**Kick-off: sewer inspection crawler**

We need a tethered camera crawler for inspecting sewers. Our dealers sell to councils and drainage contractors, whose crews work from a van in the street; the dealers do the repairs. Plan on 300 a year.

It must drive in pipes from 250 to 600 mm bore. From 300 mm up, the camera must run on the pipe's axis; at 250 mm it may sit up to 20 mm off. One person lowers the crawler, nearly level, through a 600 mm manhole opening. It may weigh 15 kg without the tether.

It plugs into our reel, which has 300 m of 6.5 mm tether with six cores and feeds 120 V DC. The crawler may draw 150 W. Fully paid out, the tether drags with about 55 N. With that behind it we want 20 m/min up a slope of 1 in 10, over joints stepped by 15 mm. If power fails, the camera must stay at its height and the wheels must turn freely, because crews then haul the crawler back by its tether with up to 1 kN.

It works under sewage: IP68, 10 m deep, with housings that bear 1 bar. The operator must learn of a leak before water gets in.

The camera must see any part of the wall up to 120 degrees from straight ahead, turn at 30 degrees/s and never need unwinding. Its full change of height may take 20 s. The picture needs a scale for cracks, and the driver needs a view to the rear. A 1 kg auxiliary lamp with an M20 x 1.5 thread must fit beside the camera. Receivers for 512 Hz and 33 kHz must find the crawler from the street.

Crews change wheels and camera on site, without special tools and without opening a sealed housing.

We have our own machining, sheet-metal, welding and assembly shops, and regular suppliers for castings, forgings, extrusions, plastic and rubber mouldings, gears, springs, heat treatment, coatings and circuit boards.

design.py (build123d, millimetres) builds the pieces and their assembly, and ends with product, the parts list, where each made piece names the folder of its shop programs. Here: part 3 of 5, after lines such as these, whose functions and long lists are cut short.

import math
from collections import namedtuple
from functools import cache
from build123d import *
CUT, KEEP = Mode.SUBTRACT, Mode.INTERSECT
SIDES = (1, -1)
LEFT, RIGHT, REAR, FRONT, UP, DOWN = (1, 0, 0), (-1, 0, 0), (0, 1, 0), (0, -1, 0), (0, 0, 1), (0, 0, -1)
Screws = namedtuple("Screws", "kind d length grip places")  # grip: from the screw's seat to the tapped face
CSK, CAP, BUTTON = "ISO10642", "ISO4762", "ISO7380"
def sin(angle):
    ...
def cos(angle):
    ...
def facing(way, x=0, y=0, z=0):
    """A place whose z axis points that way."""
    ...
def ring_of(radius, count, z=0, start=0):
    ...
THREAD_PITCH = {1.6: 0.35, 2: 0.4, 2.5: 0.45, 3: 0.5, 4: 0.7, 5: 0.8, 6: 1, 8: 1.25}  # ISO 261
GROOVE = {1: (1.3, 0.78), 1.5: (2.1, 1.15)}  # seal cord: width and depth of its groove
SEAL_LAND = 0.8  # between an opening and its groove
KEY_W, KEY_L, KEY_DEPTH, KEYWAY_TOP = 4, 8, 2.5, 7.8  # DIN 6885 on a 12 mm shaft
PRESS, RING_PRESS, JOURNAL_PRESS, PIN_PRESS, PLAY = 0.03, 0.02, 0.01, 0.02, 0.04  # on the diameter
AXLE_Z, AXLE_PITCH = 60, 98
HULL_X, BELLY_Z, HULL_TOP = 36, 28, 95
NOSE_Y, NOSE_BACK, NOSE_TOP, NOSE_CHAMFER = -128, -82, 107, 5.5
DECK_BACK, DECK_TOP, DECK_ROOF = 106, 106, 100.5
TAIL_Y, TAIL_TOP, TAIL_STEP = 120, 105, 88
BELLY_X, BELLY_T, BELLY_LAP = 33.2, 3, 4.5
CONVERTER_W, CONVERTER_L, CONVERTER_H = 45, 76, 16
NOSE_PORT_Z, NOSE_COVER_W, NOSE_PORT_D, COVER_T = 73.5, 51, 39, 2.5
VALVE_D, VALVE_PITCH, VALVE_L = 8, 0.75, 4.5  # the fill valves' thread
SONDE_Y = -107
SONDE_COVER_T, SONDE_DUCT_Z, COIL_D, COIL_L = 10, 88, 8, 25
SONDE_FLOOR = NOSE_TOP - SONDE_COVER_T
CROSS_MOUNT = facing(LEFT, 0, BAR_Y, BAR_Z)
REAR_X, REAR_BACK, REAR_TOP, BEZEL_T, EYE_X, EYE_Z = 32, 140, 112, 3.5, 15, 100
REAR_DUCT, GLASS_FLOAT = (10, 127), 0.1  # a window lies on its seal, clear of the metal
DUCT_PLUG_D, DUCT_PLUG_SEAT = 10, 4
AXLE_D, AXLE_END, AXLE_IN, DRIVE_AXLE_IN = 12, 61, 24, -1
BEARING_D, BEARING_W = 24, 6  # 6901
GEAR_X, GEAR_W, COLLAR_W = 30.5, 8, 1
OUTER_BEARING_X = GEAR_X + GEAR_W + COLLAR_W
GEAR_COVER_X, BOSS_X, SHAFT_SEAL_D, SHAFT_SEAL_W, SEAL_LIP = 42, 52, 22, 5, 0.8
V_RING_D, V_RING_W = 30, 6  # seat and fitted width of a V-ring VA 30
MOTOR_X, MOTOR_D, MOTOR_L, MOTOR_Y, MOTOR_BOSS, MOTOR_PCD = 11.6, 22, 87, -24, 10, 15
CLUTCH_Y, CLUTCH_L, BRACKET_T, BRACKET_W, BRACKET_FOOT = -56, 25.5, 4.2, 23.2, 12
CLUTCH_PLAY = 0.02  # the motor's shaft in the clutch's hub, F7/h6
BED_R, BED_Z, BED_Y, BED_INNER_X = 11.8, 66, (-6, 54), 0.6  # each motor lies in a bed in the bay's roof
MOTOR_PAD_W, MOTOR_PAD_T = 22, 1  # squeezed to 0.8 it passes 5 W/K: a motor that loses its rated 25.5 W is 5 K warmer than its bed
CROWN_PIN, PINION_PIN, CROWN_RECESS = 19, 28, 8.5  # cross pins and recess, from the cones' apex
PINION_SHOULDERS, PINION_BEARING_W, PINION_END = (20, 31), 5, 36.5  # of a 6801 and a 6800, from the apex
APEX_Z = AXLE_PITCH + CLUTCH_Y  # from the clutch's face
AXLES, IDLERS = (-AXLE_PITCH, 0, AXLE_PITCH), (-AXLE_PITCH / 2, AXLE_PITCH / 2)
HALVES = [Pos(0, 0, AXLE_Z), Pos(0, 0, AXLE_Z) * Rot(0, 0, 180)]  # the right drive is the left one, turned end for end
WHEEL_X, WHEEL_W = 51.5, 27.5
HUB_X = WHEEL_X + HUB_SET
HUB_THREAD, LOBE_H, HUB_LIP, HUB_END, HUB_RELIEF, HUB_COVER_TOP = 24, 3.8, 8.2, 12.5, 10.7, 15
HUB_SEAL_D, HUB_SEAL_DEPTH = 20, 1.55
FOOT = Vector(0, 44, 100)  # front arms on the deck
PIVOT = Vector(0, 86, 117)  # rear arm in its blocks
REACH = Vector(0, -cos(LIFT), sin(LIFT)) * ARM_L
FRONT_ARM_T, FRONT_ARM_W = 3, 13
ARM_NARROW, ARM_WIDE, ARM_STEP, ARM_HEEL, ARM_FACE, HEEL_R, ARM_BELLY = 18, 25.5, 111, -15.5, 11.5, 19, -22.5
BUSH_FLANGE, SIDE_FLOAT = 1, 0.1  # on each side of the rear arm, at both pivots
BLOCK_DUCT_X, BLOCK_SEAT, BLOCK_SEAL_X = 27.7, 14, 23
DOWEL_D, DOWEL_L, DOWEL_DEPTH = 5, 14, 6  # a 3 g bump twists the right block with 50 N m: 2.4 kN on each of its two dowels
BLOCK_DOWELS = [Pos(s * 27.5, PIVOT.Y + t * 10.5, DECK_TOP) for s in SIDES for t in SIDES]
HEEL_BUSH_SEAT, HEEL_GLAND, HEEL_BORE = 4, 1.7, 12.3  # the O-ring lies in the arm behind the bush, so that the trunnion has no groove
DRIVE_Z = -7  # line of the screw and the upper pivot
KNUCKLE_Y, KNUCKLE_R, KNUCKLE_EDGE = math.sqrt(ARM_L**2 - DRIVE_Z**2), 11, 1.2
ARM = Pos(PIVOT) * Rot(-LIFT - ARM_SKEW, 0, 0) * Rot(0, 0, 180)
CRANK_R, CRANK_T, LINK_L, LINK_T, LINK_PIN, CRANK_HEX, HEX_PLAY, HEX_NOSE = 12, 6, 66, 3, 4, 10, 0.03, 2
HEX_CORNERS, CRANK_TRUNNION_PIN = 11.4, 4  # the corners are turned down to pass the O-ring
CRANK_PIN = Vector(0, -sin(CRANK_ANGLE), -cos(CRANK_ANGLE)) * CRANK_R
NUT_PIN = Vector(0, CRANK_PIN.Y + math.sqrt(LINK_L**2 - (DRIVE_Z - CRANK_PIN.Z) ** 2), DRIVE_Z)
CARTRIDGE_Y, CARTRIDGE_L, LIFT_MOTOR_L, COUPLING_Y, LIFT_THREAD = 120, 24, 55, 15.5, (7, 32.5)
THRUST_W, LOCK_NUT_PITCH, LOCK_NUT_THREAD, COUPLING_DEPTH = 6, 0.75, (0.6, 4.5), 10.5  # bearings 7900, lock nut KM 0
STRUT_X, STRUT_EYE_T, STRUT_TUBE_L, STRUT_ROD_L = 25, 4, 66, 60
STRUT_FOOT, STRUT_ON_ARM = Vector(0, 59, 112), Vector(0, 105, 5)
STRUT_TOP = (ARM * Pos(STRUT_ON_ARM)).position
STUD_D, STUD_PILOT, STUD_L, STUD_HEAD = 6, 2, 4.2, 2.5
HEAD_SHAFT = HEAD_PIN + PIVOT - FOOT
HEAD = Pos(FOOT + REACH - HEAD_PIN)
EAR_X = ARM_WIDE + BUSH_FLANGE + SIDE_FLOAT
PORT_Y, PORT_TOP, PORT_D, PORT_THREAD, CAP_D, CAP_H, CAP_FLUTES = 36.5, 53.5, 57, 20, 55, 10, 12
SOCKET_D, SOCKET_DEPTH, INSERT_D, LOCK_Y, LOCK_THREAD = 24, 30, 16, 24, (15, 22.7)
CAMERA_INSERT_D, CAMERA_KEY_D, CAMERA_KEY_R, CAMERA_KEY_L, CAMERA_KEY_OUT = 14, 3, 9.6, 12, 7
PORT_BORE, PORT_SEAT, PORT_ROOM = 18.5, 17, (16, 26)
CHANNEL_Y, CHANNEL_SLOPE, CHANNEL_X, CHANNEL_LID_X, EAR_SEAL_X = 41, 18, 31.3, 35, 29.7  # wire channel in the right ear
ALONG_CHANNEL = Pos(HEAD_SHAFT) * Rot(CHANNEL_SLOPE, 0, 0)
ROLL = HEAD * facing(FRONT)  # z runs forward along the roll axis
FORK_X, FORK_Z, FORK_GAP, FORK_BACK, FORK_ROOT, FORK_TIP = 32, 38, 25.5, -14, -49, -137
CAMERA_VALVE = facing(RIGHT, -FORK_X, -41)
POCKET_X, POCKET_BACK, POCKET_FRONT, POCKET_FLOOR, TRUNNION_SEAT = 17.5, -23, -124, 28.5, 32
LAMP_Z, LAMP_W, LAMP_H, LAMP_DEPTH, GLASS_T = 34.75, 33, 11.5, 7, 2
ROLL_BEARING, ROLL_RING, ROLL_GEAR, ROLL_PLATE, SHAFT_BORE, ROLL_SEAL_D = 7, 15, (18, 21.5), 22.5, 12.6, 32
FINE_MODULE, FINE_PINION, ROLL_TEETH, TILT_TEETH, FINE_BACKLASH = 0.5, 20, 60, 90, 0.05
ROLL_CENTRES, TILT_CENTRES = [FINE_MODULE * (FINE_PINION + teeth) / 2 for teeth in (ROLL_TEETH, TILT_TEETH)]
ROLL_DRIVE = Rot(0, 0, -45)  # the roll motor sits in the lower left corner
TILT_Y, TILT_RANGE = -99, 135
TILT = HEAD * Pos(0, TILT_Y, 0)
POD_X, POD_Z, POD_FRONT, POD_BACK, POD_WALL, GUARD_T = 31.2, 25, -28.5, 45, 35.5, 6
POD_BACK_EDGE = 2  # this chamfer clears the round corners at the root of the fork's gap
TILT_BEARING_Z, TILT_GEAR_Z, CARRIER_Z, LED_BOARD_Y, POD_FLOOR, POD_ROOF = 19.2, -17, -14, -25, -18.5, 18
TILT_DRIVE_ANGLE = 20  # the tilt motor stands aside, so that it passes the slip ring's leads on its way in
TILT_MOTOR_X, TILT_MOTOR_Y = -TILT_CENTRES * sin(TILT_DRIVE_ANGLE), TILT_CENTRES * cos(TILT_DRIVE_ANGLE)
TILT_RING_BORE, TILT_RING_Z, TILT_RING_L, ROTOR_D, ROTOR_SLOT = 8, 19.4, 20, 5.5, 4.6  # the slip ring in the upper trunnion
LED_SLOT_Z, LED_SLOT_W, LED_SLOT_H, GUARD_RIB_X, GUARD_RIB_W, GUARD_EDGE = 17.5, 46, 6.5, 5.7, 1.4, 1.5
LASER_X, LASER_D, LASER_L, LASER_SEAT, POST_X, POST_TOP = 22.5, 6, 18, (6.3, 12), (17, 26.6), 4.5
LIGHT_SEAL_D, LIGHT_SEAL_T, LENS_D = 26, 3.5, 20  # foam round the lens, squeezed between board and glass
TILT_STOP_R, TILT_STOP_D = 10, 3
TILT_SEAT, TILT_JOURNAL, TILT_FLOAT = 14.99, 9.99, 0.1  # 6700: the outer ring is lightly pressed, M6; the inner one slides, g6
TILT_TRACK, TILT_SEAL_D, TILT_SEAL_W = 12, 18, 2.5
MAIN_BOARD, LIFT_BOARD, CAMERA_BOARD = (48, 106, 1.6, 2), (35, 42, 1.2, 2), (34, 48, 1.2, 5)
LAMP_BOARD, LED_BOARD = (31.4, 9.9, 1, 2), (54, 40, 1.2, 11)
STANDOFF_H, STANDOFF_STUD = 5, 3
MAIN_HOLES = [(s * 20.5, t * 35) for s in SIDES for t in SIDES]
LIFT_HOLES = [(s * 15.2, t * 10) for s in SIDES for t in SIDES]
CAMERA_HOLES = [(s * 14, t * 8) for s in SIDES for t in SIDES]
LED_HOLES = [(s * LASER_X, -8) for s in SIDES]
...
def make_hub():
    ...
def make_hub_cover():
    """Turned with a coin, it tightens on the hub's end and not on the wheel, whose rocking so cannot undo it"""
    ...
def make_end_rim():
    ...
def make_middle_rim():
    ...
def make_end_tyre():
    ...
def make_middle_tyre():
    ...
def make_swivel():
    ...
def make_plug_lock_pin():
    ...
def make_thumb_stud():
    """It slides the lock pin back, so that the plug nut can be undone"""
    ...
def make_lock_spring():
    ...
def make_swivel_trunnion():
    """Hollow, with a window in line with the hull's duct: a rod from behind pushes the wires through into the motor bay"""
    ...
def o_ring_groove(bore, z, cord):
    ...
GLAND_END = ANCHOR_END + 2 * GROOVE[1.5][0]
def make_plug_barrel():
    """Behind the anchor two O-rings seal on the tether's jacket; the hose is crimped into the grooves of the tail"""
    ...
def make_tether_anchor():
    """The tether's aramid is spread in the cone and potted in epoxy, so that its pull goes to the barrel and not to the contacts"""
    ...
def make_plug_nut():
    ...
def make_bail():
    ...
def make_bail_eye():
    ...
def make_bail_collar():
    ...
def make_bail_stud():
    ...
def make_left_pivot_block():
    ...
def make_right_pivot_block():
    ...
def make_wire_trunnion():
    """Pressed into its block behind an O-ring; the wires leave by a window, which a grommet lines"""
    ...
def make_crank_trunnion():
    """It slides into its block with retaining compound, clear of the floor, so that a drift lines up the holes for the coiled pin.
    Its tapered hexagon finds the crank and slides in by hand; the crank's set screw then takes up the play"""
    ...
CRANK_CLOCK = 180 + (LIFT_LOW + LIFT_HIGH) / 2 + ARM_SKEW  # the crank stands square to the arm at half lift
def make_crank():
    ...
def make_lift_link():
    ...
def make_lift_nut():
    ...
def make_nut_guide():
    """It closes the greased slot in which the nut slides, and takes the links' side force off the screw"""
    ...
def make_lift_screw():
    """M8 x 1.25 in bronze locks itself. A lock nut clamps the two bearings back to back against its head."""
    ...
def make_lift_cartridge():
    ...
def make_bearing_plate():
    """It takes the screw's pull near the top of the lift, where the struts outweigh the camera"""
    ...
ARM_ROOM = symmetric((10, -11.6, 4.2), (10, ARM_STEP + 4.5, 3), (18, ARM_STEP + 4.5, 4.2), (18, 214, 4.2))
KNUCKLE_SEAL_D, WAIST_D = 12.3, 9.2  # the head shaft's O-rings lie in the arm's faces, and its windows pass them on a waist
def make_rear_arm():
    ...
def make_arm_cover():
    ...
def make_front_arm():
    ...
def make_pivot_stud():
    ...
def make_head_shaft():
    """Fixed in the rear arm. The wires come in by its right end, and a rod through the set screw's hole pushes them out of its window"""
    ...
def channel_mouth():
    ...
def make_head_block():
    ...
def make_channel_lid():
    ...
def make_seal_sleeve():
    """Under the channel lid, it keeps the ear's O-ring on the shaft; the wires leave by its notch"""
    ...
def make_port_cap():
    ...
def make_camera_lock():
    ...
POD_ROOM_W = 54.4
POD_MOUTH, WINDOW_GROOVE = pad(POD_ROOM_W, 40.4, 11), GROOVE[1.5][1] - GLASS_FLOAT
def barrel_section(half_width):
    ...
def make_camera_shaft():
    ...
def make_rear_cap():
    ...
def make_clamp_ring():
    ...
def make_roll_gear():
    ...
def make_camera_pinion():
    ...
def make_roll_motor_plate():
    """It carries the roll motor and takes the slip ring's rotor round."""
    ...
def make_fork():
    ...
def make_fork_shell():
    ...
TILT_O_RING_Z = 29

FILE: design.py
def tilt_trunnion(end):
    d, shoulder = 15 - PLAY, TILT_BEARING_Z + 3 + TILT_FLOAT
    turned((0, end), (TILT_JOURNAL, end, 0.3), (TILT_JOURNAL, shoulder), (TILT_TRACK, shoulder, 0.4), (TILT_TRACK, FORK_GAP), (d, FORK_GAP, 0.4), (d, TRUNNION_SEAT),
           (27, TRUNNION_SEAT), (27, TRUNNION_SEAT + 2, 0.3), (0, TRUNNION_SEAT + 2))
    o_ring_groove(15, TILT_O_RING_Z, 1)
    cleared(TILT_TRUNNION_SCREWS)


def make_upper_tilt_trunnion():
    with BuildPart() as trunnion:
        tilt_trunnion(TILT_BEARING_Z)
        bored([Pos(0, 0, TRUNNION_SEAT + 2)], (TILT_RING_BORE, 16))
    return trunnion.part


def make_lower_tilt_trunnion():
    with BuildPart() as trunnion:
        tilt_trunnion(-TILT_GEAR_Z - 0.8)
        tapped(TILT_GEAR_SCREWS, FORK_ARMS[1:])
    return trunnion.part


def make_tilt_gear():
    with BuildPart() as gear:
        along_z(spur_teeth(FINE_MODULE, TILT_TEETH, FINE_BACKLASH), TILT_GEAR_Z, TILT_GEAR_Z + 2.5)
        bored([facing(DOWN, z=TILT_GEAR_Z)], (10 + PLAY, 0.8), lead=0)
        along_z(disc(TILT_STOP_D - PIN_PRESS, TILT_STOP_R), TILT_GEAR_Z, 0, CUT)
        cleared(TILT_GEAR_SCREWS)
    return gear.part


def make_tilt_housing():
    with BuildPart() as housing:
        along_y(barrel_section(POD_X), POD_FRONT, POD_BACK)
        along_z(symmetric((POD_X + 1, POD_FRONT), (POD_X + 1, POD_WALL), (16, POD_BACK)), -POD_Z, POD_Z, KEEP)
        levels = housing.edges().group_by(Axis.Z)
        chamfer([e for e in levels[0] + levels[-1] if e.center().Y > POD_WALL], POD_BACK_EDGE)
        along_y(panel(-POD_ROOM_W / 2, POD_ROOM_W / 2, POD_FLOOR, POD_ROOF, 8.5), POD_FRONT, POD_WALL, CUT)
        along_y(POD_MOUTH, POD_FRONT, POD_FRONT + 10, CUT)
        along_y(groove(POD_MOUTH, 1.5), POD_FRONT, POD_FRONT + WINDOW_GROOVE, CUT)
        for arm, relief in zip(FORK_ARMS, (6, 8)):
            bored([arm * Pos(0, 0, POD_Z)], (TILT_SEAL_D, TILT_SEAL_W), (TILT_SEAT, POD_Z - TILT_BEARING_Z), (13.6, relief), lead=0.3)
        along_z(oblong((-3, 0), (3, 0), ROTOR_SLOT), POD_ROOF, POD_Z, CUT)  # it takes the slip ring's rotor round by its flats, and passes the tilt gear's screws
        for s in SIDES:  # finger scallops
            for t in SIDES:
                along_z(pad(12, 30, 3.2, s * POD_X, 17), t * (POD_Z - 5), t * POD_Z, CUT)
        tapped(GUARD_SCREWS)
        tapped(CARRIER_SCREWS)
    return housing.part


POD_GLASS = grown(POD_MOUTH, 2.8)


def make_guard():
    with BuildPart() as guard:
        front = POD_FRONT - GUARD_T
        along_y(barrel_section(POD_X + 2), front, POD_FRONT + 22)
        along_x(outline((front, -POD_Z), (POD_FRONT, -POD_Z), (POD_FRONT, -19), (POD_FRONT + 14, -19, 4), (POD_FRONT + 22, 0, 20), (POD_FRONT + 14, 19, 4), (POD_FRONT, 19), (POD_FRONT, POD_Z), (front, POD_Z)), -40, 40, KEEP)
        along_y(barrel_section(POD_X + 0.15), POD_FRONT, 0, CUT)
        along_y(grown(POD_GLASS, 0.15), POD_FRONT - GLASS_T - GLASS_FLOAT, POD_FRONT, CUT)  # the seal presses the glass forward
        along_y(pad(24, 19, 2.1), front, POD_FRONT, CUT)
        for s in SIDES:
            along_y(pad(12.5, 7, 1.6, u=s * LASER_X), front, POD_FRONT, CUT)
        chamfer([e for e in guard.edges().group_by(Axis.Y)[0] if abs(e.center().Z) < LED_SLOT_Z], GUARD_EDGE)  # the flanks, and the windows of lens and lasers
        for s in SIDES:  # two sunk ribs divide each slot for the LEDs
            low, high = [s * LED_SLOT_Z + t * LED_SLOT_H / 2 for t in SIDES]
            along_y(pad(LED_SLOT_W, LED_SLOT_H, 2.1, v=s * LED_SLOT_Z), front, front + GUARD_EDGE, CUT)
            along_y(pad(2 * GUARD_RIB_X - GUARD_RIB_W, LED_SLOT_H, 2.1, v=s * LED_SLOT_Z), front, POD_FRONT, CUT)
            for t in SIDES:
                along_y(panel(t * (GUARD_RIB_X + GUARD_RIB_W / 2), t * LED_SLOT_W / 2, low, high, 2.1), front, POD_FRONT, CUT)
                along_y(pad(14, 10, 2.1, s * 31.4, t * 24.7), front, POD_FRONT - GUARD_SCREWS.grip, CUT)
        cleared(GUARD_SCREWS)
    return guard.part


def make_optics_carrier():
    """Each laser can be swung 1.4 degrees in its seat: a fixture sets both beams parallel on a target at 3 m, and holds them while the epoxy sets"""
    with BuildPart() as carrier:
        along_z(panel(-23, 23, LED_BOARD_Y, POD_WALL), CARRIER_Z, CARRIER_Z + 2)
        for s in SIDES:
            along_z(panel(s * POST_X[0], s * POST_X[1], LED_BOARD_Y, LED_BOARD_Y + LASER_SEAT[1]), CARRIER_Z + 2, POST_TOP)
            along_z(panel(s * 17, s * 23, POD_WALL - 3, POD_WALL), CARRIER_Z, 11.5)
            bored([facing(FRONT, s * LASER_X, LED_BOARD_Y)], LASER_SEAT, lead=0)
            along_z(disc(2.2, s * LASER_X, LED_BOARD_Y + LASER_SEAT[1] / 2), 0, POST_TOP, CUT)  # way for the epoxy
        along_z(disc(4, TILT_MOTOR_X, TILT_MOTOR_Y), CARRIER_Z, 0, CUT)
        # The gear's pin runs in this groove: its ends stop the turn and home the encoder
        with BuildSketch(mode=Mode.PRIVATE) as track:
            SlotArc(Edge.make_circle(TILT_STOP_R, start_angle=1 - TILT_RANGE, end_angle=TILT_RANGE - 1), TILT_STOP_D + 0.4)
        along_z(track.sketch, CARRIER_Z, CARRIER_Z + 1.2, CUT)
        cleared(TILT_MOTOR_SCREWS)
        cleared(ZOOM_SCREWS)
        cleared(CARRIER_SCREWS)
        tapped(LED_BOARD_SCREWS)
    return carrier.part


# ---- Circuit boards
def bare_board(size, holes=(), d=2.2):
    along_z(pad(size[0], size[1], size[3]), 0, size[2])
    for x, y in holes:
        along_z(disc(d, x, y), 0, size[2], CUT)


def make_main_board():
    with BuildPart() as board:
        bare_board(MAIN_BOARD, MAIN_HOLES, 2.7)
    return board.part


def make_lift_board():
    with BuildPart() as board:
        bare_board(LIFT_BOARD, LIFT_HOLES)
    return board.part


def make_camera_board():
    with BuildPart() as board:
        bare_board(CAMERA_BOARD, CAMERA_HOLES)
    return board.part


def make_lamp_board():
    with BuildPart() as board:
        bare_board(LAMP_BOARD)
    return board.part


LENS_HOLE = 21


def make_led_board():
    with BuildPart() as board:
        bare_board(LED_BOARD, LED_HOLES)
        along_z(disc(LENS_HOLE), 0, LED_BOARD[2], CUT)
    return board.part


# ---- Bought parts
CAP_HEADS = {2: 3.8, 2.5: 4.5, 3: 5.5}
BUTTON_HEADS = {2.5: (4.7, 1.4), 3: (5.7, 1.65), 5: (9.5, 2.75)}
KEY_SIZES = {1.6: 0.9, 2: 1.3, 2.5: 1.5, 3: 2, 4: 2.5, 5: 3, 6: 3}


@cache
def make_screw(kind, d, length):
    if kind == CSK:
        head = [(d, -0.62 * d), (2.24 * d, 0)]
    elif kind == CAP:
        head = [(d, 0), (CAP_HEADS[d], 0), (CAP_HEADS[d], d, d / 10)]
    elif kind == BUTTON:
        wide, high = BUTTON_HEADS[d]
        head = [(d, 0), (wide, 0), (wide, 0.15 * high), (0.8 * wide, 0.65 * high), (0.45 * wide, high)]
    else:
        head = [(d, 0)]
    top = head[-1][1]
    with BuildPart() as screw:
        turned((0, -length), (d, -length, d / 10), *head, (0, top))
        along_z(hexagon(KEY_SIZES[d] if len(head) > 1 else d / 2), top - 0.4 * d, top, CUT)
    return screw.part


def make_sleeve(bore, d, length, edge=0):
    """Bearing rings, seals, washers, spacers, pins and windows."""
    with BuildPart() as sleeve:
        turned((bore, 0), (d, 0, edge) if edge else (d, 0), (d, length, edge) if edge else (d, length), (bore, length))
    return sleeve.part


def ball_track(split, width):
    return [(split, width / 2 - 0.6), (split + 1.2, width / 2), (split, width / 2 + 0.6)]


def make_inner_ring(bore, split, width):
    with BuildPart() as ring:
        turned((bore, 0, 0.25), (split, 0), *ball_track(split, width), (split, width), (bore, width, 0.25))
    return ring.part


def make_outer_ring(split, d, width):
    with BuildPart() as ring:
        turned((d, 0, 0.3), (split, 0), *ball_track(split, width), (split, width), (d, width, 0.3))
    return ring.part

def make_flanged_bush(bore, length, flange):
    with BuildPart() as bush:
        turned((bore, BUSH_FLANGE, 0.4), (flange, BUSH_FLANGE, 0.3), (flange, 0), (bore + 2, 0), (bore + 2, BUSH_FLANGE - length, 0.3), (bore, BUSH_FLANGE - length))
    return bush.part


def make_o_ring(bore, cord):
    with BuildPart() as ring:
        Torus((bore + cord) / 2, cord / 2)
    return ring.part


def make_cord_seal(opening, cord):
    path = grown(opening, SEAL_LAND + GROOVE[cord][0] / 2).wire()
    with BuildPart() as seal:
        sweep(Plane(path @ 0, x_dir=UP, z_dir=path % 0) * disc(cord), path)
    return seal.part


def make_plate(shape, thickness):
    with BuildPart() as plate:
        along_z(shape, 0, thickness)
    return plate.part


def make_gear_motor(length, shaft):
    with BuildPart() as motor:
        turned((0, -length), (MOTOR_D, -length, 1), (MOTOR_D, -33), (MOTOR_D - 1, -32.5), (MOTOR_D, -32), (MOTOR_D, 0, 0.4), (MOTOR_BOSS - PLAY, 0), (MOTOR_BOSS - PLAY, 2), (shaft + 0.1, 2), (shaft + 0.1, -8), (0, -8))
        bored(ring_of(MOTOR_PCD / 2, 4), (2, 4.5), lead=0)
    return motor.part


def make_motor_shaft(d, length, inside):
    with BuildPart() as shaft:
        along_z(disc(d), -inside, 2.4)
        along_z(d_shape(d, d - 0.5), 2.4, length)
    return shaft.part


def make_motor_pad():
    """It is cut flat, and takes the curve of its bed."""
    half = math.degrees(MOTOR_PAD_W / (2 * BED_R - MOTOR_PAD_T))
    with BuildPart() as gap_pad:
        wrap = outline((0, 0), *[(s * MOTOR_D * sin(half), MOTOR_D * cos(half)) for s in SIDES])
        along_y((disc(2 * BED_R) - disc(2 * (BED_R - MOTOR_PAD_T))) & wrap, *BED_Y)
    return gap_pad.part


def make_clutch():
    with BuildPart() as clutch:
        turned((10.1, -CLUTCH_L), (MOTOR_D, -CLUTCH_L, 0.5), (MOTOR_D, 0, 0.4), (MOTOR_BOSS - PLAY, 0), (MOTOR_BOSS - PLAY, 5), (6.1, 5), (6.1, -6), (10.1, -6))
        bored(ring_of(MOTOR_PCD / 2, 4), (2, 4.5), lead=0)
    return clutch.part


def make_clutch_rotor():
    """The motor's greased shaft slides in by hand, clear of the floor, and drives by its flat."""
    with BuildPart() as rotor:
        turned((0, -CLUTCH_L), (10, -CLUTCH_L), (10, -6.1), (6, -6.1), (6, 18.5, 0.4), (0, 18.5))
        along_z(d_shape(6 + CLUTCH_PLAY, 5.5 + CLUTCH_PLAY), -CLUTCH_L, -14, CUT)
        along_y(disc(2.5, 0, APEX_Z - PINION_PIN), -4, 4, CUT)
    return rotor.part


def make_strut_tube():
    with BuildPart() as tube:
        turned((4.1, -STRUT_TUBE_L), (12, -STRUT_TUBE_L, 1.2), (12, -12, 2), (0, -12), (0, -15), (4.1, -15))
        along_x(disc(10) + panel(-3.5, 3.5, -12, 0) - disc(STUD_D + 0.05), -STRUT_EYE_T / 2, STRUT_EYE_T / 2)
    return tube.part


def make_strut_rod():
    with BuildPart() as rod:
        along_x(disc(10) + panel(-3, 3, 0, 9) - disc(STUD_D + 0.05), -STRUT_EYE_T / 2, STRUT_EYE_T / 2)
        along_z(disc(3.98), 9, STRUT_ROD_L)
    return rod.part


def make_lock_nut():
    with BuildPart() as nut:
        turned((10, 0), (13.5, 0), (18, 1.3), (18, 4), (10, 4))
        for slot in ring_of(9, 4):
            along_z(slot * pad(4, 3), 0, 4, CUT)
    return nut.part


def make_v_ring():
    """It is stretched onto its seat."""
    with BuildPart() as ring:
        d, bore = V_RING_D, V_RING_D - 0.7
        turned((bore, 0), (d + 6, 0), (d + 8, 3.2), (d + 2.4, 3.2), (d + 8, V_RING_W - 0.4), (d + 7.4, V_RING_W + 0.2), (bore, 4))
    return ring.part


CONVERTER_TOP = AXLE_Z - BRACKET_FOOT
CONVERTER_BASE = CONVERTER_TOP - CONVERTER_H


def make_converter():
    with BuildPart() as converter:
        along_z(pad(CONVERTER_W, CONVERTER_L, 2), CONVERTER_BASE, CONVERTER_TOP)
        cleared(CONVERTER_SCREW, BRACKETS, counterbore=CONVERTER_H - CONVERTER_SCREW.grip)
    return converter.part


def make_fill_valve():
    with BuildPart() as valve:
        turned((0, -VALVE_L), (VALVE_D, -VALVE_L, 0.5), (VALVE_D, 0), (13, 0), (13, 3), (0, 3))
        fillet(valve.edges().group_by(Axis.Z)[-1], 2.6)  # domed cap
        along_z(hexagon(3), 1.5, 3, CUT)
    return valve.part


def make_duct_plug():
    with BuildPart() as plug:
        turned((0, -6), (6, -6, 0.6), (6, 0), (DUCT_PLUG_D, 0), (DUCT_PLUG_D, 3.9, 0.4), (0, 3.9))  # ISO 1207
        along_z(pad(DUCT_PLUG_D, 1.6), 2.3, 3.9, CUT)
    return plug.part


def make_standoff():
    with BuildPart() as standoff:
        along_z(hexagon(5), 0, STANDOFF_H)
        along_z(disc(2.5), -STANDOFF_STUD, 0)
        along_z(disc(2.5), 0.8, STANDOFF_H, CUT)
    return standoff.part


CLIP_H = 2.2


def make_cable_clip():
    with BuildPart() as clip:
        along_y(symmetric((3, 0), (3, 0.7), (2.1, 0.7), (2.1, 2 * CLIP_H, 2)) - disc(2.6, v=CLIP_H), -2.5, 2.5)
    return clip.part


ROLL_MOTOR_L, TILT_MOTOR_L = 19, 27


def make_roll_motor():
    with BuildPart() as motor:
        turned((0, -ROLL_MOTOR_L), (20, -ROLL_MOTOR_L, 0.6), (20, 0, 0.3), (6 - PLAY, 0), (6 - PLAY, 1.5), (3.06, 1.5), (3.06, -4), (0, -4))
        bored(ring_of(7.5, 2, 0, 90), (1.6, 3), lead=0)
    return motor.part


def make_tilt_motor():
    with BuildPart() as motor:
        along_z(pad(12, 10), -9, 0)
        along_z(disc(12) & pad(13, 10), -23, -9)
        along_z(pad(12, 10, 1), -TILT_MOTOR_L, -23)
        along_z(disc(4 - PLAY), 0, 0.8)
        along_z(disc(3.06), -4, 1, CUT)
        bored(ring_of(4.5, 2), (1.6, 3), lead=0)
    return motor.part


def make_tilt_ring():
    with BuildPart() as ring:
        turned((ROTOR_D + 0.1, 0), (TILT_RING_BORE - 0.1, 0, 0.3), (TILT_RING_BORE - 0.1, TILT_RING_L, 0.3), (0, TILT_RING_L), (0, TILT_RING_L - 1.5), (ROTOR_D + 0.1, TILT_RING_L - 1.5))
    return ring.part


def make_tilt_ring_rotor():
    with BuildPart() as rotor:
        along_z(disc(ROTOR_D), 0, TILT_RING_L - 2)
        along_z(disc(ROTOR_D) & pad(2 * ROTOR_D, ROTOR_SLOT - PLAY), POD_ROOF - TILT_RING_Z, 0)
    return rotor.part


ZOOM_BACK = 20


def make_zoom_block():
    with BuildPart() as block:
        along_y(pad(30, -2 * (CARRIER_Z + 2), 2), -20, ZOOM_BACK)
        turned((0, 20), (LENS_D, 20), (LENS_D, 28, 0.5), (16, 28), (14, 26.8), (0, 27.6), at=[facing(FRONT)])
        bored([place * Pos(0, 0, -ZOOM_SCREWS.grip) for place in ZOOM_SCREWS.places], (2, 4), lead=0)
    return block.part


HOSE_END = Location(Plane(HOSE_LINE[-1], z_dir=HOSE_END_WAY))


def hose_path():
    with BuildLine() as path:
        Line((0, 0, FERRULE_AT), HOSE_LINE[0])
        Spline(*HOSE_LINE, tangents=(UP, Vector(HOSE_END_WAY).normalized()))
        Line(HOSE_LINE[-1], (HOSE_END * Pos(0, 0, FERRULE_L)).position)
    return path.wire()


def make_bend_sleeve():
    """It sits close on the tether; its end is bored for the plug's tail."""
    with BuildPart() as hose:
        sweep(Plane.XY.offset(FERRULE_AT) * (disc(HOSE_D) - disc(TETHER_D)), hose_path())
        along_z(disc(HOSE_BORE), FERRULE_AT, FERRULE_AT + TAIL_L + 2, CUT)
    return hose.part


# ---- Parts list: each piece with its shape, its places, the bodies that carry them and what it is
Entry = namedtuple("Entry", "make places bodies sheet")
PARTS = {}
ALUMINIUM, STAINLESS, ACID_PROOF, SHAFT_STEEL, GEAR_STEEL = "aluminium 6061-T6", "stainless steel 303", "stainless steel 316", "stainless steel 420", "alloy steel 42CrMo4"
BRONZE, BRASS, ACETAL, TYRE_RUBBER = "phosphor bronze", "brass C360", "acetal (POM)", "rubber NR"
BRIGHT, BLACK, STEEL = "aluminium", "black anodised", "stainless steel"
HERE = [Location()]


def listed(name, make, places, bodies, **sheet):
    bodies = [bodies] if isinstance(bodies, str) else bodies
    PARTS[name] = Entry(make, places, [bodies[k * len(bodies) // len(places)] for k in range(len(places))], sheet)


def made(name, make, places, bodies, material, finish):
    listed(name, make, places, bodies, folder=make.__name__.removeprefix("make_"), material=material, finish=finish)


def bought(name, what, make, places, bodies, material, finish, grams, **more):
    listed(name, make, places, bodies, bought=what, material=material, finish=finish, grams=grams, **more)


def screwed(name, screws, frames, bodies):
    """Every screw goes in with medium threadlocker."""
    listed(name, lambda: make_screw(*screws[:3]), spread(screws, frames), bodies, bought=f"{screws.kind} M{screws.d}x{screws.length}", material=ACID_PROOF, finish=STEEL)
    if screws.d < 2:
        PARTS[name].sheet.update(bought=f"countersunk instrument screw M{screws.d} x {screws.length}", threads=[thread(True, screws.d, THREAD_PITCH[screws.d], (0, 0, -1), (0, 0, -screws.length))])


def bearing(name, what, bore, split, d, width, places, outer, inner, **more):
    listed(f"{name} outer ring", lambda: make_outer_ring(split + 0.1, d, width), places, outer, bought=what, **more)
    listed(f"{name} inner ring", lambda: make_inner_ring(bore, split, width), places, inner, bought=what, **more)


def o_ring(name, bore, cord, places, bodies):
    listed(name, lambda: make_o_ring(bore, cord), places, bodies, bought=f"ORING {bore}x{cord}", material="rubber NBR")


def cord_seal(name, opening, cord, faces, bodies):
    """Each of the faces looks into its groove."""
    places = [face * Pos(0, 0, GROOVE[cord][1] / 2) for face in faces]
    bought(name, f"endless O-ring cord {cord} mm, NBR 70, for the {name.lower()}", lambda: make_cord_seal(opening, cord), places, bodies, "rubber NBR", "black rubber", round(opening.wire().length * cord**2 / 1000, 2))


def dowel(name, d, length, places, bodies, kind="hardened dowel pin ISO 8734", material=SHAFT_STEEL):
    bought(name, f"{kind} {d} x {length}, stainless", lambda: make_sleeve(0, d, length, d / 12), places, bodies, material, STEEL, round(0.0061 * d**2 * length, 1))


def grommet(name, hole, bore, length, places, bodies):
    """Each of the places is its middle."""
    bought(name, f"wire grommet for a {hole} mm hole, bore {bore}, {length} long, silicone", lambda: make_sleeve(bore, hole + 0.2, length, 0.4), raised(places, -length / 2), bodies, "silicone", "black rubber", 0.1)


def liner(name, hole, length, places, bodies):
    """For a bore in which wires twist."""
    bought(name, f"liner bush {hole} x {hole - 1} x {length}, nylon", lambda: make_sleeve(hole - 1, hole - PLAY, length, 0.2), places, bodies, "nylon PA66", "white plastic", 0.2)


def bush(name, bore, length, flange, places, bodies):
    bought(name, f"flanged plain bush {bore} x {bore + 2} x {length}, flange {flange}, plastic", lambda: make_flanged_bush(bore, length, flange), places, bodies, "filled pa6 with solid lubricant", "dark grey plastic", 0.4)


def thread(male, d, pitch, start, end):
    return {"male": male, "d": d, "pitch": pitch, "from": tuple(start), "to": tuple(end)}


def tapped_holes(places, d, depth):
    return [thread(False, d, THREAD_PITCH[d], place.position, (place * Pos(0, 0, -depth)).position) for place in places]


def raised(places, *heights):
    return [place * Pos(0, 0, z) for place in places for z in heights]


HANDS, STATIONS = ("left", "right"), ("drive", "middle", "end")
AXLE_BODIES = [f"{hand} {station} axle" for hand in HANDS for station in STATIONS]
AXLE_SHAFTS = ["Drive axle-1", "Axle-1", "Axle-2", "Drive axle-2", "Axle-3", "Axle-4"]
IDLER_BODIES = [f"{hand} {which} idler" for hand in HANDS for which in ("first", "second")]
MOTOR_BODIES, FRONT_ARM_BODIES, TUBE_BODIES, ROD_BODIES = [[f"{hand} {what}" for hand in HANDS] for what in ("motor", "front arm", "strut tube", "strut rod")]
ON_AXLES = [half * facing(LEFT, 0, y) for half in HALVES for y in AXLES]
ON_IDLERS = [half * facing(LEFT, GEAR_X, y) for half in HALVES for y in IDLERS]
WHEELS, HUBS = raised(ON_AXLES, WHEEL_X), raised(ON_AXLES, HUB_X)
APEXES = [half * Pos(-MOTOR_X, -AXLE_PITCH, 0) for half in HALVES]
PINIONS = [apex * facing(FRONT) * HALF_TOOTH for apex in APEXES]
CROWNS = [apex * facing(RIGHT) for apex in APEXES]


def without(items, k):
    """Of three axles a side, all but one."""
    return [item for i, item in enumerate(items) if i % 3 != k]


made("Hull", make_hull, HERE, "chassis", ALUMINIUM, BRIGHT)
made("Deck", make_deck, HERE, "chassis", ALUMINIUM, BLACK)
made("Belly plate", make_belly_plate, HERE, "chassis", ALUMINIUM, BLACK)
made("Gear cover", make_gear_cover, HALVES, "chassis", ALUMINIUM, BRIGHT)
made("Nose cover", make_nose_cover, HERE, "chassis", ALUMINIUM, BLACK)
made("Sonde cover", make_sonde_cover, HERE, "chassis", ACETAL, "black plastic")
made("Cross mount", make_cross_mount, [CROSS_MOUNT], "chassis", STAINLESS, STEEL)
made("Rear housing", make_rear_housing, HERE, "chassis", ALUMINIUM, BRIGHT)
made("Rear bezel", make_rear_bezel, HERE, "chassis", ALUMINIUM, BRIGHT)
cord_seal("Deck seal", WELL, 1.5, [Pos(0, 0, HULL_TOP)], "chassis")
cord_seal("Belly seal", BAY, 1.5, [Pos(0, 0, BELLY_Z + BELLY_T) * Rot(0, 180, 0)], "chassis")
cord_seal("Gear cover seal", gear_room(), 1.5, [half * Location(Plane.YZ.offset(HULL_X)) for half in HALVES], "chassis")
cord_seal("Nose seal", NOSE_PORT, 1, [facing(FRONT, y=NOSE_Y + COVER_T)], "chassis")
cord_seal("Sonde seal", SONDE_POCKET, 1.5, [Pos(0, 0, SONDE_FLOOR)], "chassis")
cord_seal("Rear housing seal", REAR_POCKET, 1, [Pos(0, 0, TAIL_STEP)], "chassis")
screwed("Deck screw", DECK_SCREWS, HERE, "chassis")
screwed("Belly screw", BELLY_SCREWS, HERE, "chassis")
screwed("Gear cover screw", GEAR_COVER_SCREWS, HALVES, "chassis")
screwed("Nose screw", NOSE_SCREWS, HERE, "chassis")
screwed("Sonde screw", SONDE_SCREWS, HERE, "chassis")
screwed("Cross mount screw", BAR_SCREWS, HERE, "chassis")
screwed("Rear housing screw", REAR_SCREWS, HERE, "chassis")
screwed("Bezel screw", BEZEL_SCREW, HERE, "chassis")
bought("Fill valve", "gas fill valve M8 x 0.75 with cap and sealing ring", make_fill_valve, [facing(FRONT, 0, NOSE_Y, NOSE_PORT_Z), HEAD * CAMERA_VALVE], ["chassis", "fork"], ACID_PROOF, STEEL, 4,
       threads=[thread(True, VALVE_D, VALVE_PITCH, (0, 0, 0), (0, 0, -VALVE_L))])
SONDE_COIL = facing(REAR, 0, SONDE_Y - COIL_L / 2, SONDE_FLOOR + COIL_D / 2)
bought("Locator coil", "ferrite sonde coil 8 x 25, windings of 44 mH for 512 Hz and 1.07 mH for 33 kHz, 12 V 0.5 W, with leads", lambda: make_sleeve(0, COIL_D, COIL_L, 1), [SONDE_COIL], "chassis", "ferrite and copper", "copper", 6)
REAR_EYES = [facing(REAR, s * EYE_X, REAR_BACK, EYE_Z) for s in SIDES]
bought("Rear camera", "colour camera module 14 x 8, 12 V 0.6 W", lambda: make_sleeve(0, 13.9, 7.9, 0.4), raised(REAR_EYES[:1], -8), "chassis", "ABS", "black plastic", 3)
bought("Rear lamp", "three-LED lamp module 14 x 8, 12 V 1 W", lambda: make_sleeve(0, 13.9, 7.9, 0.3), raised(REAR_EYES[1:], -8), "chassis", "aluminium", "white plastic", 3)
bought("Rear window", "glass disc 17 x 2", lambda: make_sleeve(0, 17, GLASS_T), raised(REAR_EYES, GLASS_FLOAT), "chassis", "glass", "clear", 1.1)
o_ring("Rear window O-ring", 14, 1, raised(REAR_EYES, GLASS_FLOAT - GROOVE[1][1] / 2), "chassis")

made("Drive axle", make_drive_axle, ON_AXLES[::3], AXLE_BODIES[::3], SHAFT_STEEL, STEEL)
made("Axle", make_axle, without(ON_AXLES, 0), without(AXLE_BODIES, 0), SHAFT_STEEL, STEEL)
made("Axle gear", make_axle_gear, raised(ON_AXLES, GEAR_X), AXLE_BODIES, GEAR_STEEL, "blackened steel")
made("Idler", make_idler, ON_IDLERS, IDLER_BODIES, GEAR_STEEL, "blackened steel")
made("Idler pin", make_idler_pin, ON_IDLERS, "chassis", STAINLESS, STEEL)
made("Bevel wheel", make_bevel_wheel, CROWNS, AXLE_BODIES[::3], GEAR_STEEL, "blackened steel")
made("Bevel pinion", make_bevel_pinion, PINIONS, MOTOR_BODIES, GEAR_STEEL, "blackened steel")
made("Motor bracket", make_motor_bracket, BRACKETS, "chassis", ALUMINIUM, "aluminium")
made("Pinion housing", make_pinion_housing, PINION_HOUSINGS, "chassis", ALUMINIUM, "aluminium")
for key_name, key_x in (("Gear key", GEAR_KEY_X), ("Hub key", HUB_KEY_X)):
    bought(key_name, "parallel key DIN6885 A 4 x 4 x 8, stainless", lambda: make_plate(oblong((-2, 0), (2, 0), KEY_W), KEY_W), [place * facing(LEFT, AXLE_D / 2 - KEY_DEPTH, 0, key_x) for place in ON_AXLES], AXLE_BODIES, ACID_PROOF, STEEL, 0.9)
bearing("Hull bearing", "BEARING 6901", AXLE_D, 15.8, BEARING_D, BEARING_W, raised(ON_AXLES, GEAR_X - BEARING_W), "chassis", AXLE_BODIES)
bearing("Cover bearing", "BEARING 6901", AXLE_D, 15.8, BEARING_D, BEARING_W, raised(ON_AXLES, OUTER_BEARING_X), "chassis", AXLE_BODIES)
bearing("Idler bearing", "BEARING 688", 8, 10.6, 16, 5, raised(ON_IDLERS, 1.5), IDLER_BODIES, "chassis")
bearing("Pinion bearing", "BEARING 6801", 12, 14.9, 21, PINION_BEARING_W, raised(PINIONS, -PINION_SHOULDERS[0] - PINION_BEARING_W), "chassis", MOTOR_BODIES)
bearing("Shank bearing", "BEARING 6800", 10, 12.9, 19, PINION_BEARING_W, raised(PINIONS, -PINION_SHOULDERS[1] - PINION_BEARING_W), "chassis", MOTOR_BODIES)
PRESSURE_SEAL = "pressure type, 5 bar, sprung lip and dust lip, fkm"  # the sprung lip faces the gas fill, which is never below the water outside
bought("Axle seal", f"rotary shaft seal 12 x 22 x 5, {PRESSURE_SEAL}", lambda: make_sleeve(AXLE_D - 0.6, SHAFT_SEAL_D, SHAFT_SEAL_W, 0.3), raised(ON_AXLES, BOSS_X - SEAL_LIP - SHAFT_SEAL_W), "chassis", "rubber FKM", "black rubber", 3)
bought("Dirt seal", "V-ring VA 30, nbr", make_v_ring, raised(ON_AXLES, V_RING_X), "chassis", "rubber NBR", "black rubber", 2)
bought("Bevel wheel pin", "coiled spring pin ISO 8750 4 x 20", lambda: make_sleeve(2.4, 4, 20, 0.3), [crown * facing(LEFT, -10, 0, -CROWN_PIN) for crown in CROWNS], AXLE_BODIES[::3], "spring steel", "blackened steel", 1.2)
bought("Bevel pinion pin", "coiled spring pin ISO 8750 2.5 x 12", lambda: make_sleeve(1.5, 2.5, 12, 0.2), [pinion * facing(REAR, 0, -6, -PINION_PIN) for pinion in PINIONS], MOTOR_BODIES, "spring steel", "blackened steel", 0.3)
DRIVE_MOTOR = "brushless planetary gear motor 22 mm, 48 V 50 W, 50:1, 130 rpm, 1.7 N m, peak 3.4 N m, Hall sensors"
CLUTCH = "electromagnetic tooth clutch 22 mm, 12 V 3 W, 4 N m, housed, open without power"
FACE_HOLES = tapped_holes(ring_of(MOTOR_PCD / 2, 4), 2, 4.5)
bought("Drive motor", DRIVE_MOTOR, lambda: make_gear_motor(MOTOR_L, 6), BRACKETS, "chassis", "steel", "steel", 225, threads=FACE_HOLES)
bought("Drive motor shaft", DRIVE_MOTOR, lambda: make_motor_shaft(6, 17, 7.9), [place * HALF_TOOTH for place in BRACKETS], MOTOR_BODIES, "steel", "steel", 6)
bought("Motor pad", "soft gap pad 22 x 60 x 1, 3 W/m K, self-adhesive, silicone", make_motor_pad, [half * Pos(-MOTOR_X, 0, 0) for half in HALVES], "chassis", "silicone", "grey rubber", 3.5)
bought("Clutch", CLUTCH, make_clutch, PINION_HOUSINGS, "chassis", "steel", "zinc steel", 52, threads=FACE_HOLES)
bought("Clutch rotor", CLUTCH, make_clutch_rotor, [place * HALF_TOOTH for place in PINION_HOUSINGS], MOTOR_BODIES, "steel", "steel", 15)
screwed("Face screw", FACE_SCREWS, BRACKETS + PINION_HOUSINGS, "chassis")
screwed("Bracket screw", BRACKET_SCREWS, BRACKETS, "chassis")
screwed("Housing screw", HOUSING_SCREWS, PINION_HOUSINGS, "chassis")
bought("Converter", "isolated DC/DC converter, cased, 66 to 160 V in, 250 W out at 48 V trimmed to 45 V, with input fuse, filter and surge clamp", make_converter, HERE, "chassis", "aluminium", BLACK, 120)
bought("Converter pad", "soft gap pad 30 x 70 x 1.25, 3 W/m K, self-adhesive, silicone", lambda: make_plate(pad(30, 70), 1.25), [facing(DOWN, z=CONVERTER_BASE)], "chassis", "silicone", "grey rubber", 11)
screwed("Converter screw", CONVERTER_SCREW, BRACKETS, "chassis")

made("Hub", make_hub, HUBS, AXLE_BODIES, STAINLESS, STEEL)
made("Hub cover", make_hub_cover, HUBS, AXLE_BODIES, BRONZE, "nickel")  # bronze does not gall on the stainless hub
made("End rim", make_end_rim, without(WHEELS, 1), without(AXLE_BODIES, 1), STAINLESS, STEEL)
made("End tyre", make_end_tyre, without(WHEELS, 1), without(AXLE_BODIES, 1), f"{TYRE_RUBBER} with corundum grit", "black rubber")
made("Middle rim", make_middle_rim, WHEELS[1::3], AXLE_BODIES[1::3], STAINLESS, STEEL)
made("Middle tyre", make_middle_tyre, WHEELS[1::3], AXLE_BODIES[1::3], TYRE_RUBBER, "black rubber")
bought("Hub washer", "large washer ISO 7093 M5, 5.3 x 15 x 1.2, stainless", lambda: make_sleeve(5.3, 15, 1.2), raised(HUBS, HUB_LIP), AXLE_BODIES, ACID_PROOF, STEEL, 1.5)
screwed("Hub screw", HUB_SCREW, ON_AXLES, AXLE_BODIES)
o_ring("Hub O-ring", 16, 2, raised(HUBS, HUB_END - HUB_SEAL_DEPTH / 2), AXLE_BODIES)

made("Swivel", make_swivel, [SWIVEL], "swivel", STAINLESS, STEEL)
made("Swivel trunnion", make_swivel_trunnion, TRUNNIONS, "chassis", BRONZE, "nickel")
made("Plug barrel", make_plug_barrel, [SWIVEL], "swivel", STAINLESS, STEEL)
made("Plug nut", make_plug_nut, [SWIVEL], "swivel", STAINLESS, STEEL)
made("Tether anchor", make_tether_anchor, [SWIVEL], "swivel", STAINLESS, STEEL)
PLUG_LOCK = SWIVEL * LOCK_PIN
made("Plug lock pin", make_plug_lock_pin, [PLUG_LOCK], "plug lock", BRONZE, "bronze")
made("Thumb stud", make_thumb_stud, [PLUG_LOCK * facing(RIGHT, z=THUMB_Z)], "plug lock", STAINLESS, STEEL)
made("Lock spring", make_lock_spring, raised([PLUG_LOCK], -LOCK_PIN_L - LOCK_SPRING_L), "swivel", "stainless steel 304", STEEL)
o_ring("Gland O-ring", TETHER_D, 1.5, raised([SWIVEL], ANCHOR_END + 1.2, GLAND_END - 1), "swivel")
o_ring("Swivel O-ring", 11.5, 1.5, raised(TRUNNIONS, *TRUNNION_SEALS), "chassis")
o_ring("Trunnion O-ring", 13, 1.5, raised(TRUNNIONS, ROOT_SEAL), "chassis")
o_ring("Plug O-ring", 13.5, 1.5, raised([SWIVEL], RECEPTACLE_END - 3), "swivel")
screwed("Swivel screw", TRUNNION_SCREWS, TRUNNIONS, "chassis")
bought("Duct plug", "slotted cheese head screw M6 x 6, stainless", make_duct_plug, raised(SWIVEL_DUCTS, -DUCT_PLUG_SEAT), "chassis", ACID_PROOF, STEEL, 3.4,
       threads=[thread(True, 6, THREAD_PITCH[6], (0, 0, 0), (0, 0, -6))])
bought("Tether receptacle", "keyed six-pole contact insert 16 x 8, pins, 250 V 4 A", lambda: make_sleeve(0, INSERT_D, 8, 0.4), raised([SWIVEL], SWIVEL_L), "swivel", "PBT", "black plastic", 3)
bought("Tether contacts", "keyed six-pole contact insert 11 x 10, sockets, solder cups for 1 mm2 on a 6.4 circle, 250 V 4 A", lambda: make_sleeve(0, 11, 10, 0.4), raised([SWIVEL], RECEPTACLE_END - 6), "swivel", "PBT", "black plastic", 2)
bought("Bend sleeve", "rubber hose 14 x 6.5, 395 long, one end bored", make_bend_sleeve, [SWIVEL], "swivel", "rubber EPDM", "black rubber", 55)
bought("Ferrule", "crimp ferrule 16 x 28, stainless", lambda: make_sleeve(HOSE_D - 0.4, 15.5, FERRULE_L, 0.5), [SWIVEL * Pos(0, 0, FERRULE_AT), SWIVEL * HOSE_END], "swivel", ACID_PROOF, STEEL, 9)

made("Bail", make_bail, [BAIL], "bail", ACID_PROOF, STEEL)
made("Bail eye", make_bail_eye, [BAIL * facing(LEFT, s * BAIL_IN_X - BAIL_EYE_T / 2) for s in SIDES], "bail", ACID_PROOF, STEEL)
made("Bail collar", make_bail_collar, BAIL_STUDS, "chassis", STAINLESS, STEEL)
made("Bail stud", make_bail_stud, BAIL_STUDS, "chassis", BRONZE, "nickel")
screwed("Bail screw", BAIL_SCREW, BAIL_STUDS, "chassis")
dowel("Bail stop", STOP_D, STOP_L, [Pos(BAIL_STOP) * facing(way, way[0] * (HULL_X - STOP_DEPTH)) for way in (LEFT, RIGHT)], "chassis", "grooved pin ISO 8745", ACID_PROOF)
dowel("Upright stop", UPRIGHT_STOP_D, STOP_L, raised(UPRIGHT_STOPS, -UPRIGHT_STOP_DEPTH), "chassis")

WIRE_TRUNNION, CRANK_TRUNNION = Pos(PIVOT) * facing(LEFT), Pos(PIVOT) * facing(RIGHT)
CRANK = CRANK_TRUNNION * Rot(0, 0, CRANK_CLOCK)
LIFT_DRIVE, KNUCKLE = ARM * CARTRIDGE, ARM * facing(LEFT, 0, KNUCKLE_Y, DRIVE_Z)
LINK = ARM * Pos(CRANK_PIN) * Rot(math.degrees(math.asin((NUT_PIN.Z - CRANK_PIN.Z) / LINK_L)), 0, 0)
STRUT_WAY = (STRUT_TOP - STRUT_FOOT).normalized()
STRUTS = [Location(Plane(STRUT_FOOT + (s * STRUT_X, 0, 0), x_dir=LEFT, z_dir=STRUT_WAY)) for s in SIDES]
FRONT_PIVOTS = FOOT_STUDS + [HEAD * place for place in HEAD_STUDS]
STUDS = FRONT_PIVOTS + BLOCK_STUDS + [ARM * place for place in ARM_STUDS]
made("Left pivot block", make_left_pivot_block, HERE, "chassis", ALUMINIUM, BLACK)
made("Right pivot block", make_right_pivot_block, HERE, "chassis", ALUMINIUM, BLACK)
made("Wire trunnion", make_wire_trunnion, [WIRE_TRUNNION], "chassis", STAINLESS, STEEL)
made("Crank trunnion", make_crank_trunnion, [CRANK_TRUNNION], "chassis", SHAFT_STEEL, STEEL)  # from quenched and tempered bar
made("Crank", make_crank, [CRANK], "chassis", GEAR_STEEL, "blackened steel")
made("Rear arm", make_rear_arm, [ARM], "rear arm", ALUMINIUM, BLACK)
made("Arm cover", make_arm_cover, [ARM], "rear arm", ALUMINIUM, BLACK)  # laser-marked "GAS-FREE SEWERS ONLY"
made("Lift cartridge", make_lift_cartridge, [LIFT_DRIVE], "rear arm", ALUMINIUM, "aluminium")
made("Bearing plate", make_bearing_plate, [LIFT_DRIVE], "rear arm", ACID_PROOF, STEEL)

made("Lift screw", make_lift_screw, [LIFT_DRIVE], "lift screw", STAINLESS, STEEL)
made("Lift nut", make_lift_nut, [ARM * Pos(NUT_PIN)], "lift nut", BRONZE, "bronze")
made("Nut guide", make_nut_guide, [ARM], "rear arm", ACID_PROOF, STEEL)
made("Lift link", make_lift_link, [LINK * facing(LEFT, s * (CRANK_T + LINK_T + 0.2) / 2) for s in SIDES], "lift link", ACID_PROOF, STEEL)
made("Front arm", make_front_arm, [Location(Plane(FOOT + (x, 0, 0), x_dir=REACH, z_dir=RIGHT)) for x in (HULL_X + 1 + FRONT_ARM_T, -HULL_X - 1)], FRONT_ARM_BODIES, ACID_PROOF, STEEL)
STUD_BODIES = ["chassis", "head", "chassis", "rear arm"]
made("Pivot stud", make_pivot_stud, STUDS, STUD_BODIES, STAINLESS, STEEL)
made("Head shaft", make_head_shaft, [KNUCKLE], "rear arm", STAINLESS, STEEL)
made("Head block", make_head_block, [HEAD], "head", ALUMINIUM, BRIGHT)
made("Channel lid", make_channel_lid, [HEAD], "head", ALUMINIUM, BRIGHT)
made("Seal sleeve", make_seal_sleeve, [HEAD * ALONG_CHANNEL * facing(RIGHT)], "head", ACETAL, "black plastic")
PORT, LOCK = HEAD * Pos(0, PORT_Y, PORT_TOP), HEAD * facing(RIGHT, y=LOCK_Y)
made("Port cap", make_port_cap, [PORT], "head", ACETAL, "black plastic")
made("Camera lock", make_camera_lock, [LOCK], "head", STAINLESS, STEEL)
screwed("Block screw", BLOCK_SCREWS, HERE, "chassis")
screwed("Block bolt", BLOCK_BOLTS, HERE, "chassis")
screwed("Stud screw", STUD_SCREW, STUDS, STUD_BODIES)
screwed("Arm screw", ARM_SCREWS, [ARM], "rear arm")
screwed("Cartridge screw", CARTRIDGE_SCREWS, [LIFT_DRIVE], "rear arm")
screwed("Retainer screw", RETAINER_SCREWS, [LIFT_DRIVE], "rear arm")
screwed("Lift motor screw", LIFT_MOTOR_SCREWS, [LIFT_DRIVE], "rear arm")
screwed("Coupling screw", Screws("ISO4026", 3, 4, 0, [facing(REAR, 0, 5.5, -COUPLING_Y)]), [LIFT_DRIVE], "lift screw")
screwed("Guide screw", GUIDE_SCREWS, [ARM], "rear arm")
screwed("Crank screw", CRANK_SCREW, [CRANK], "chassis")
screwed("Head shaft screw", Screws("ISO4026", 6, 5, 0, [facing(REAR, 0, KNUCKLE_Y + WAIST_D / 2 + 5, DRIVE_Z)]), [ARM], "rear arm")
screwed("Channel screw", CHANNEL_SCREWS, [HEAD], "head")
dowel("Block dowel", DOWEL_D, DOWEL_L, raised(BLOCK_DOWELS, -DOWEL_DEPTH), "chassis")
bought("Crank trunnion pin", "heavy coiled spring pin ISO 8748 4 x 20, stainless", lambda: make_sleeve(2, CRANK_TRUNNION_PIN, 20, 0.3), [Pos(-BLOCK_DUCT_X, PIVOT.Y, PIVOT.Z - 10)], "chassis", SHAFT_STEEL, STEEL, 1.4)
dowel("Link pin", LINK_PIN, CRANK_T + 2 * LINK_T, [ARM * Pos(pin) * facing(LEFT, -CRANK_T / 2 - LINK_T) for pin in (CRANK_PIN, NUT_PIN)], "lift link")
dowel("Camera key", CAMERA_KEY_D, CAMERA_KEY_L, [HEAD * facing(REAR, 0, SOCKET_DEPTH - CAMERA_KEY_OUT, -CAMERA_KEY_R)], "head")
bush("Front arm bush", STUD_D, 4, 12, [place * facing(DOWN, z=1) for place in FRONT_PIVOTS], FRONT_ARM_BODIES * 2)
bush("Heel bush", 12, BUSH_FLANGE + HEEL_BUSH_SEAT, 20, [Pos(PIVOT) * facing(way, way[0] * ARM_NARROW) for way in (LEFT, RIGHT)], "rear arm")
bush("Ear bush", 10, 3.5, 18, [HEAD * Pos(HEAD_SHAFT) * facing(way, -way[0] * EAR_X) for way in (RIGHT, LEFT)], "head")
o_ring("Heel O-ring", 11.8, 1.2, raised([WIRE_TRUNNION, CRANK_TRUNNION], ARM_NARROW - HEEL_BUSH_SEAT - HEEL_GLAND / 2), "rear arm")
o_ring("Block O-ring", 10.2, 1, raised([WIRE_TRUNNION], BLOCK_SEAL_X), "chassis")
o_ring("Duct O-ring", 6, 1, [Pos(BLOCK_DUCT_X, PIVOT.Y, DECK_TOP + GROOVE[1][1] / 2)], "chassis")
o_ring("Head shaft O-ring", 9.5, 1.5, raised([KNUCKLE], *[s * (GROOVE[1.5][0] / 2 - ARM_WIDE) for s in SIDES]), "rear arm")
o_ring("Ear O-ring", 9.8, 1.2, raised([KNUCKLE], EAR_SEAL_X), "head")  # the left ear's bore is blind
o_ring("Port O-ring", 21, 1.5, raised([PORT], -GROOVE[1.5][1] / 2), "head")
o_ring("Lock O-ring", 8.2, 1, raised([LOCK], 28.5), "head")
cord_seal("Arm seal", ARM_ROOM, 1, [ARM * Pos(0, 0, ARM_FACE)], "rear arm")
cord_seal("Channel seal", channel_mouth(), 1, [HEAD * Location(Plane.YZ.offset(-CHANNEL_LID_X - GROOVE[1][1]))], "head")
# Each of the pair bears 4.4 kN of thrust at rest, against 1.6 kN from the stalled motor and 2.2 kN from a 3 g bump
bearing("Thrust bearing", "angular contact ball bearing 7900 A, 10 x 22 x 6, 30 degrees, matched back to back", 10, 13.8, 22, THRUST_W, raised([LIFT_DRIVE], -2 * THRUST_W, -THRUST_W), "rear arm", "lift screw",
        material="bearing steel", finish="ground steel", grams=4.5)
bought("Lock nut", "slotted lock nut DIN 981 KM 0, M10 x 0.75, with threadlocker", make_lock_nut, [LIFT_DRIVE], "lift screw", "steel", "steel", 4, threads=[thread(False, 10, LOCK_NUT_PITCH, (0, 0, 0), (0, 0, 4))])
LIFT_MOTOR = "planetary gear motor 22 mm, 12 V 8 W, 48 rpm, 1 N m, peak 1.3 N m, encoder"
STRUT = "gas spring with eyes 4/12, stroke 40, length 118, 100 N, stainless"
bought("Lift motor", LIFT_MOTOR, lambda: make_gear_motor(LIFT_MOTOR_L, 4), raised([LIFT_DRIVE], -CARTRIDGE_L), "rear arm", "steel", "steel", 115, threads=FACE_HOLES)
bought("Lift motor shaft", LIFT_MOTOR, lambda: make_motor_shaft(4, 15, 7.9), raised([LIFT_DRIVE], -CARTRIDGE_L), "lift screw", "steel", "steel", 2)
bought("Strut tube", STRUT, make_strut_tube, raised(STRUTS, (STRUT_TOP - STRUT_FOOT).length), TUBE_BODIES, ACID_PROOF, STEEL, 24)
bought("Strut rod", STRUT, make_strut_rod, STRUTS, ROD_BODIES, ACID_PROOF, "chrome", 8)
# The contact inserts are potted in a fixture that takes its angle from the key or the keyway
bought("Camera socket", "eight-pole contact insert 14 x 6, sprung contacts, with leads", lambda: make_sleeve(0, CAMERA_INSERT_D, 6, 0.4), [HEAD * facing(REAR, y=SOCKET_DEPTH)], "head", "PBT", "black plastic", 2)
bought("Port socket", "keyed four-pole contact insert 18.5 x 6, sealed sockets, solder cups", lambda: make_sleeve(0, PORT_BORE - 0.1, 6, 0.4), raised([PORT], -PORT_SEAT), "head", "PBT", "black plastic", 3)

ROLL_MOTOR_AT = ROLL * ROLL_DRIVE * facing(DOWN, ROLL_CENTRES, 0, ROLL_PLATE + 2)
TILT_MOTOR_AT = TILT * facing(DOWN, TILT_MOTOR_X, TILT_MOTOR_Y, CARRIER_Z + 2)
TILT_PINION = TILT_MOTOR_AT * Rot(0, 0, -TILT_DRIVE_ANGLE)
ROLL_PINION = ROLL_MOTOR_AT * Pos(0, 0, 1) * Rot(0, 0, 180 / FINE_PINION)
ON_FORK, ON_TILT = [HEAD * arm for arm in FORK_ARMS], [TILT * arm for arm in FORK_ARMS]
made("Camera shaft", make_camera_shaft, [ROLL], "head", STAINLESS, STEEL)
made("Roll gear", make_roll_gear, [ROLL * ROLL_DRIVE], "head", BRASS, "brass")
made("Rear cap", make_rear_cap, [HEAD], "fork", ALUMINIUM, BLACK)
made("Clamp ring", make_clamp_ring, [ROLL], "fork", STAINLESS, STEEL)
made("Roll motor plate", make_roll_motor_plate, [ROLL * ROLL_DRIVE], "fork", ALUMINIUM, "aluminium")
made("Camera pinion", make_camera_pinion, [ROLL_PINION, TILT_PINION], ["roll pinion", "tilt pinion"], STAINLESS, STEEL)
made("Fork", make_fork, [HEAD], "fork", ALUMINIUM, BLACK)
made("Fork shell", make_fork_shell, ON_FORK, "fork", ALUMINIUM, BRIGHT)
made("Upper tilt trunnion", make_upper_tilt_trunnion, ON_TILT[:1], "fork", STAINLESS, STEEL)
made("Lower tilt trunnion", make_lower_tilt_trunnion, ON_TILT[1:], "fork", STAINLESS, STEEL)
made("Tilt gear", make_tilt_gear, [TILT], "fork", BRASS, "brass")
made("Tilt housing", make_tilt_housing, [TILT], "pod", ALUMINIUM, BLACK)
made("Guard", make_guard, [TILT], "pod", STAINLESS, STEEL)
made("Optics carrier", make_optics_carrier, [TILT], "pod", ALUMINIUM, "aluminium")
dowel("Tilt stop", TILT_STOP_D, 4, [TILT * Pos(TILT_STOP_R, 0, TILT_GEAR_Z)], "fork")
screwed("Rear cap screw", REAR_CAP_SCREWS, [HEAD], "fork")
screwed("Shell screw", SHELL_SCREWS, ON_FORK, "fork")
screwed("Shell end screw", SHELL_END_SCREW, ON_FORK, "fork")
screwed("Apron screw", APRON_SCREWS, ON_FORK, "fork")
screwed("Ring screw", RING_SCREWS, [ROLL], "fork")
screwed("Plate screw", PLATE_SCREWS, [ROLL], "fork")
screwed("Roll gear screw", ROLL_GEAR_SCREWS, [ROLL * ROLL_DRIVE], "head")
screwed("Roll motor screw", ROLL_MOTOR_SCREWS, [ROLL * ROLL_DRIVE], "fork")
screwed("Tilt trunnion screw", TILT_TRUNNION_SCREWS, ON_TILT, "fork")
screwed("Tilt gear screw", TILT_GEAR_SCREWS, [TILT], "fork")
screwed("Tilt motor screw", TILT_MOTOR_SCREWS, [TILT], "pod")
screwed("Zoom screw", ZOOM_SCREWS, [TILT], "pod")
screwed("Carrier screw", CARRIER_SCREWS, [TILT], "pod")
screwed("Guard screw", GUARD_SCREWS, [TILT], "pod")
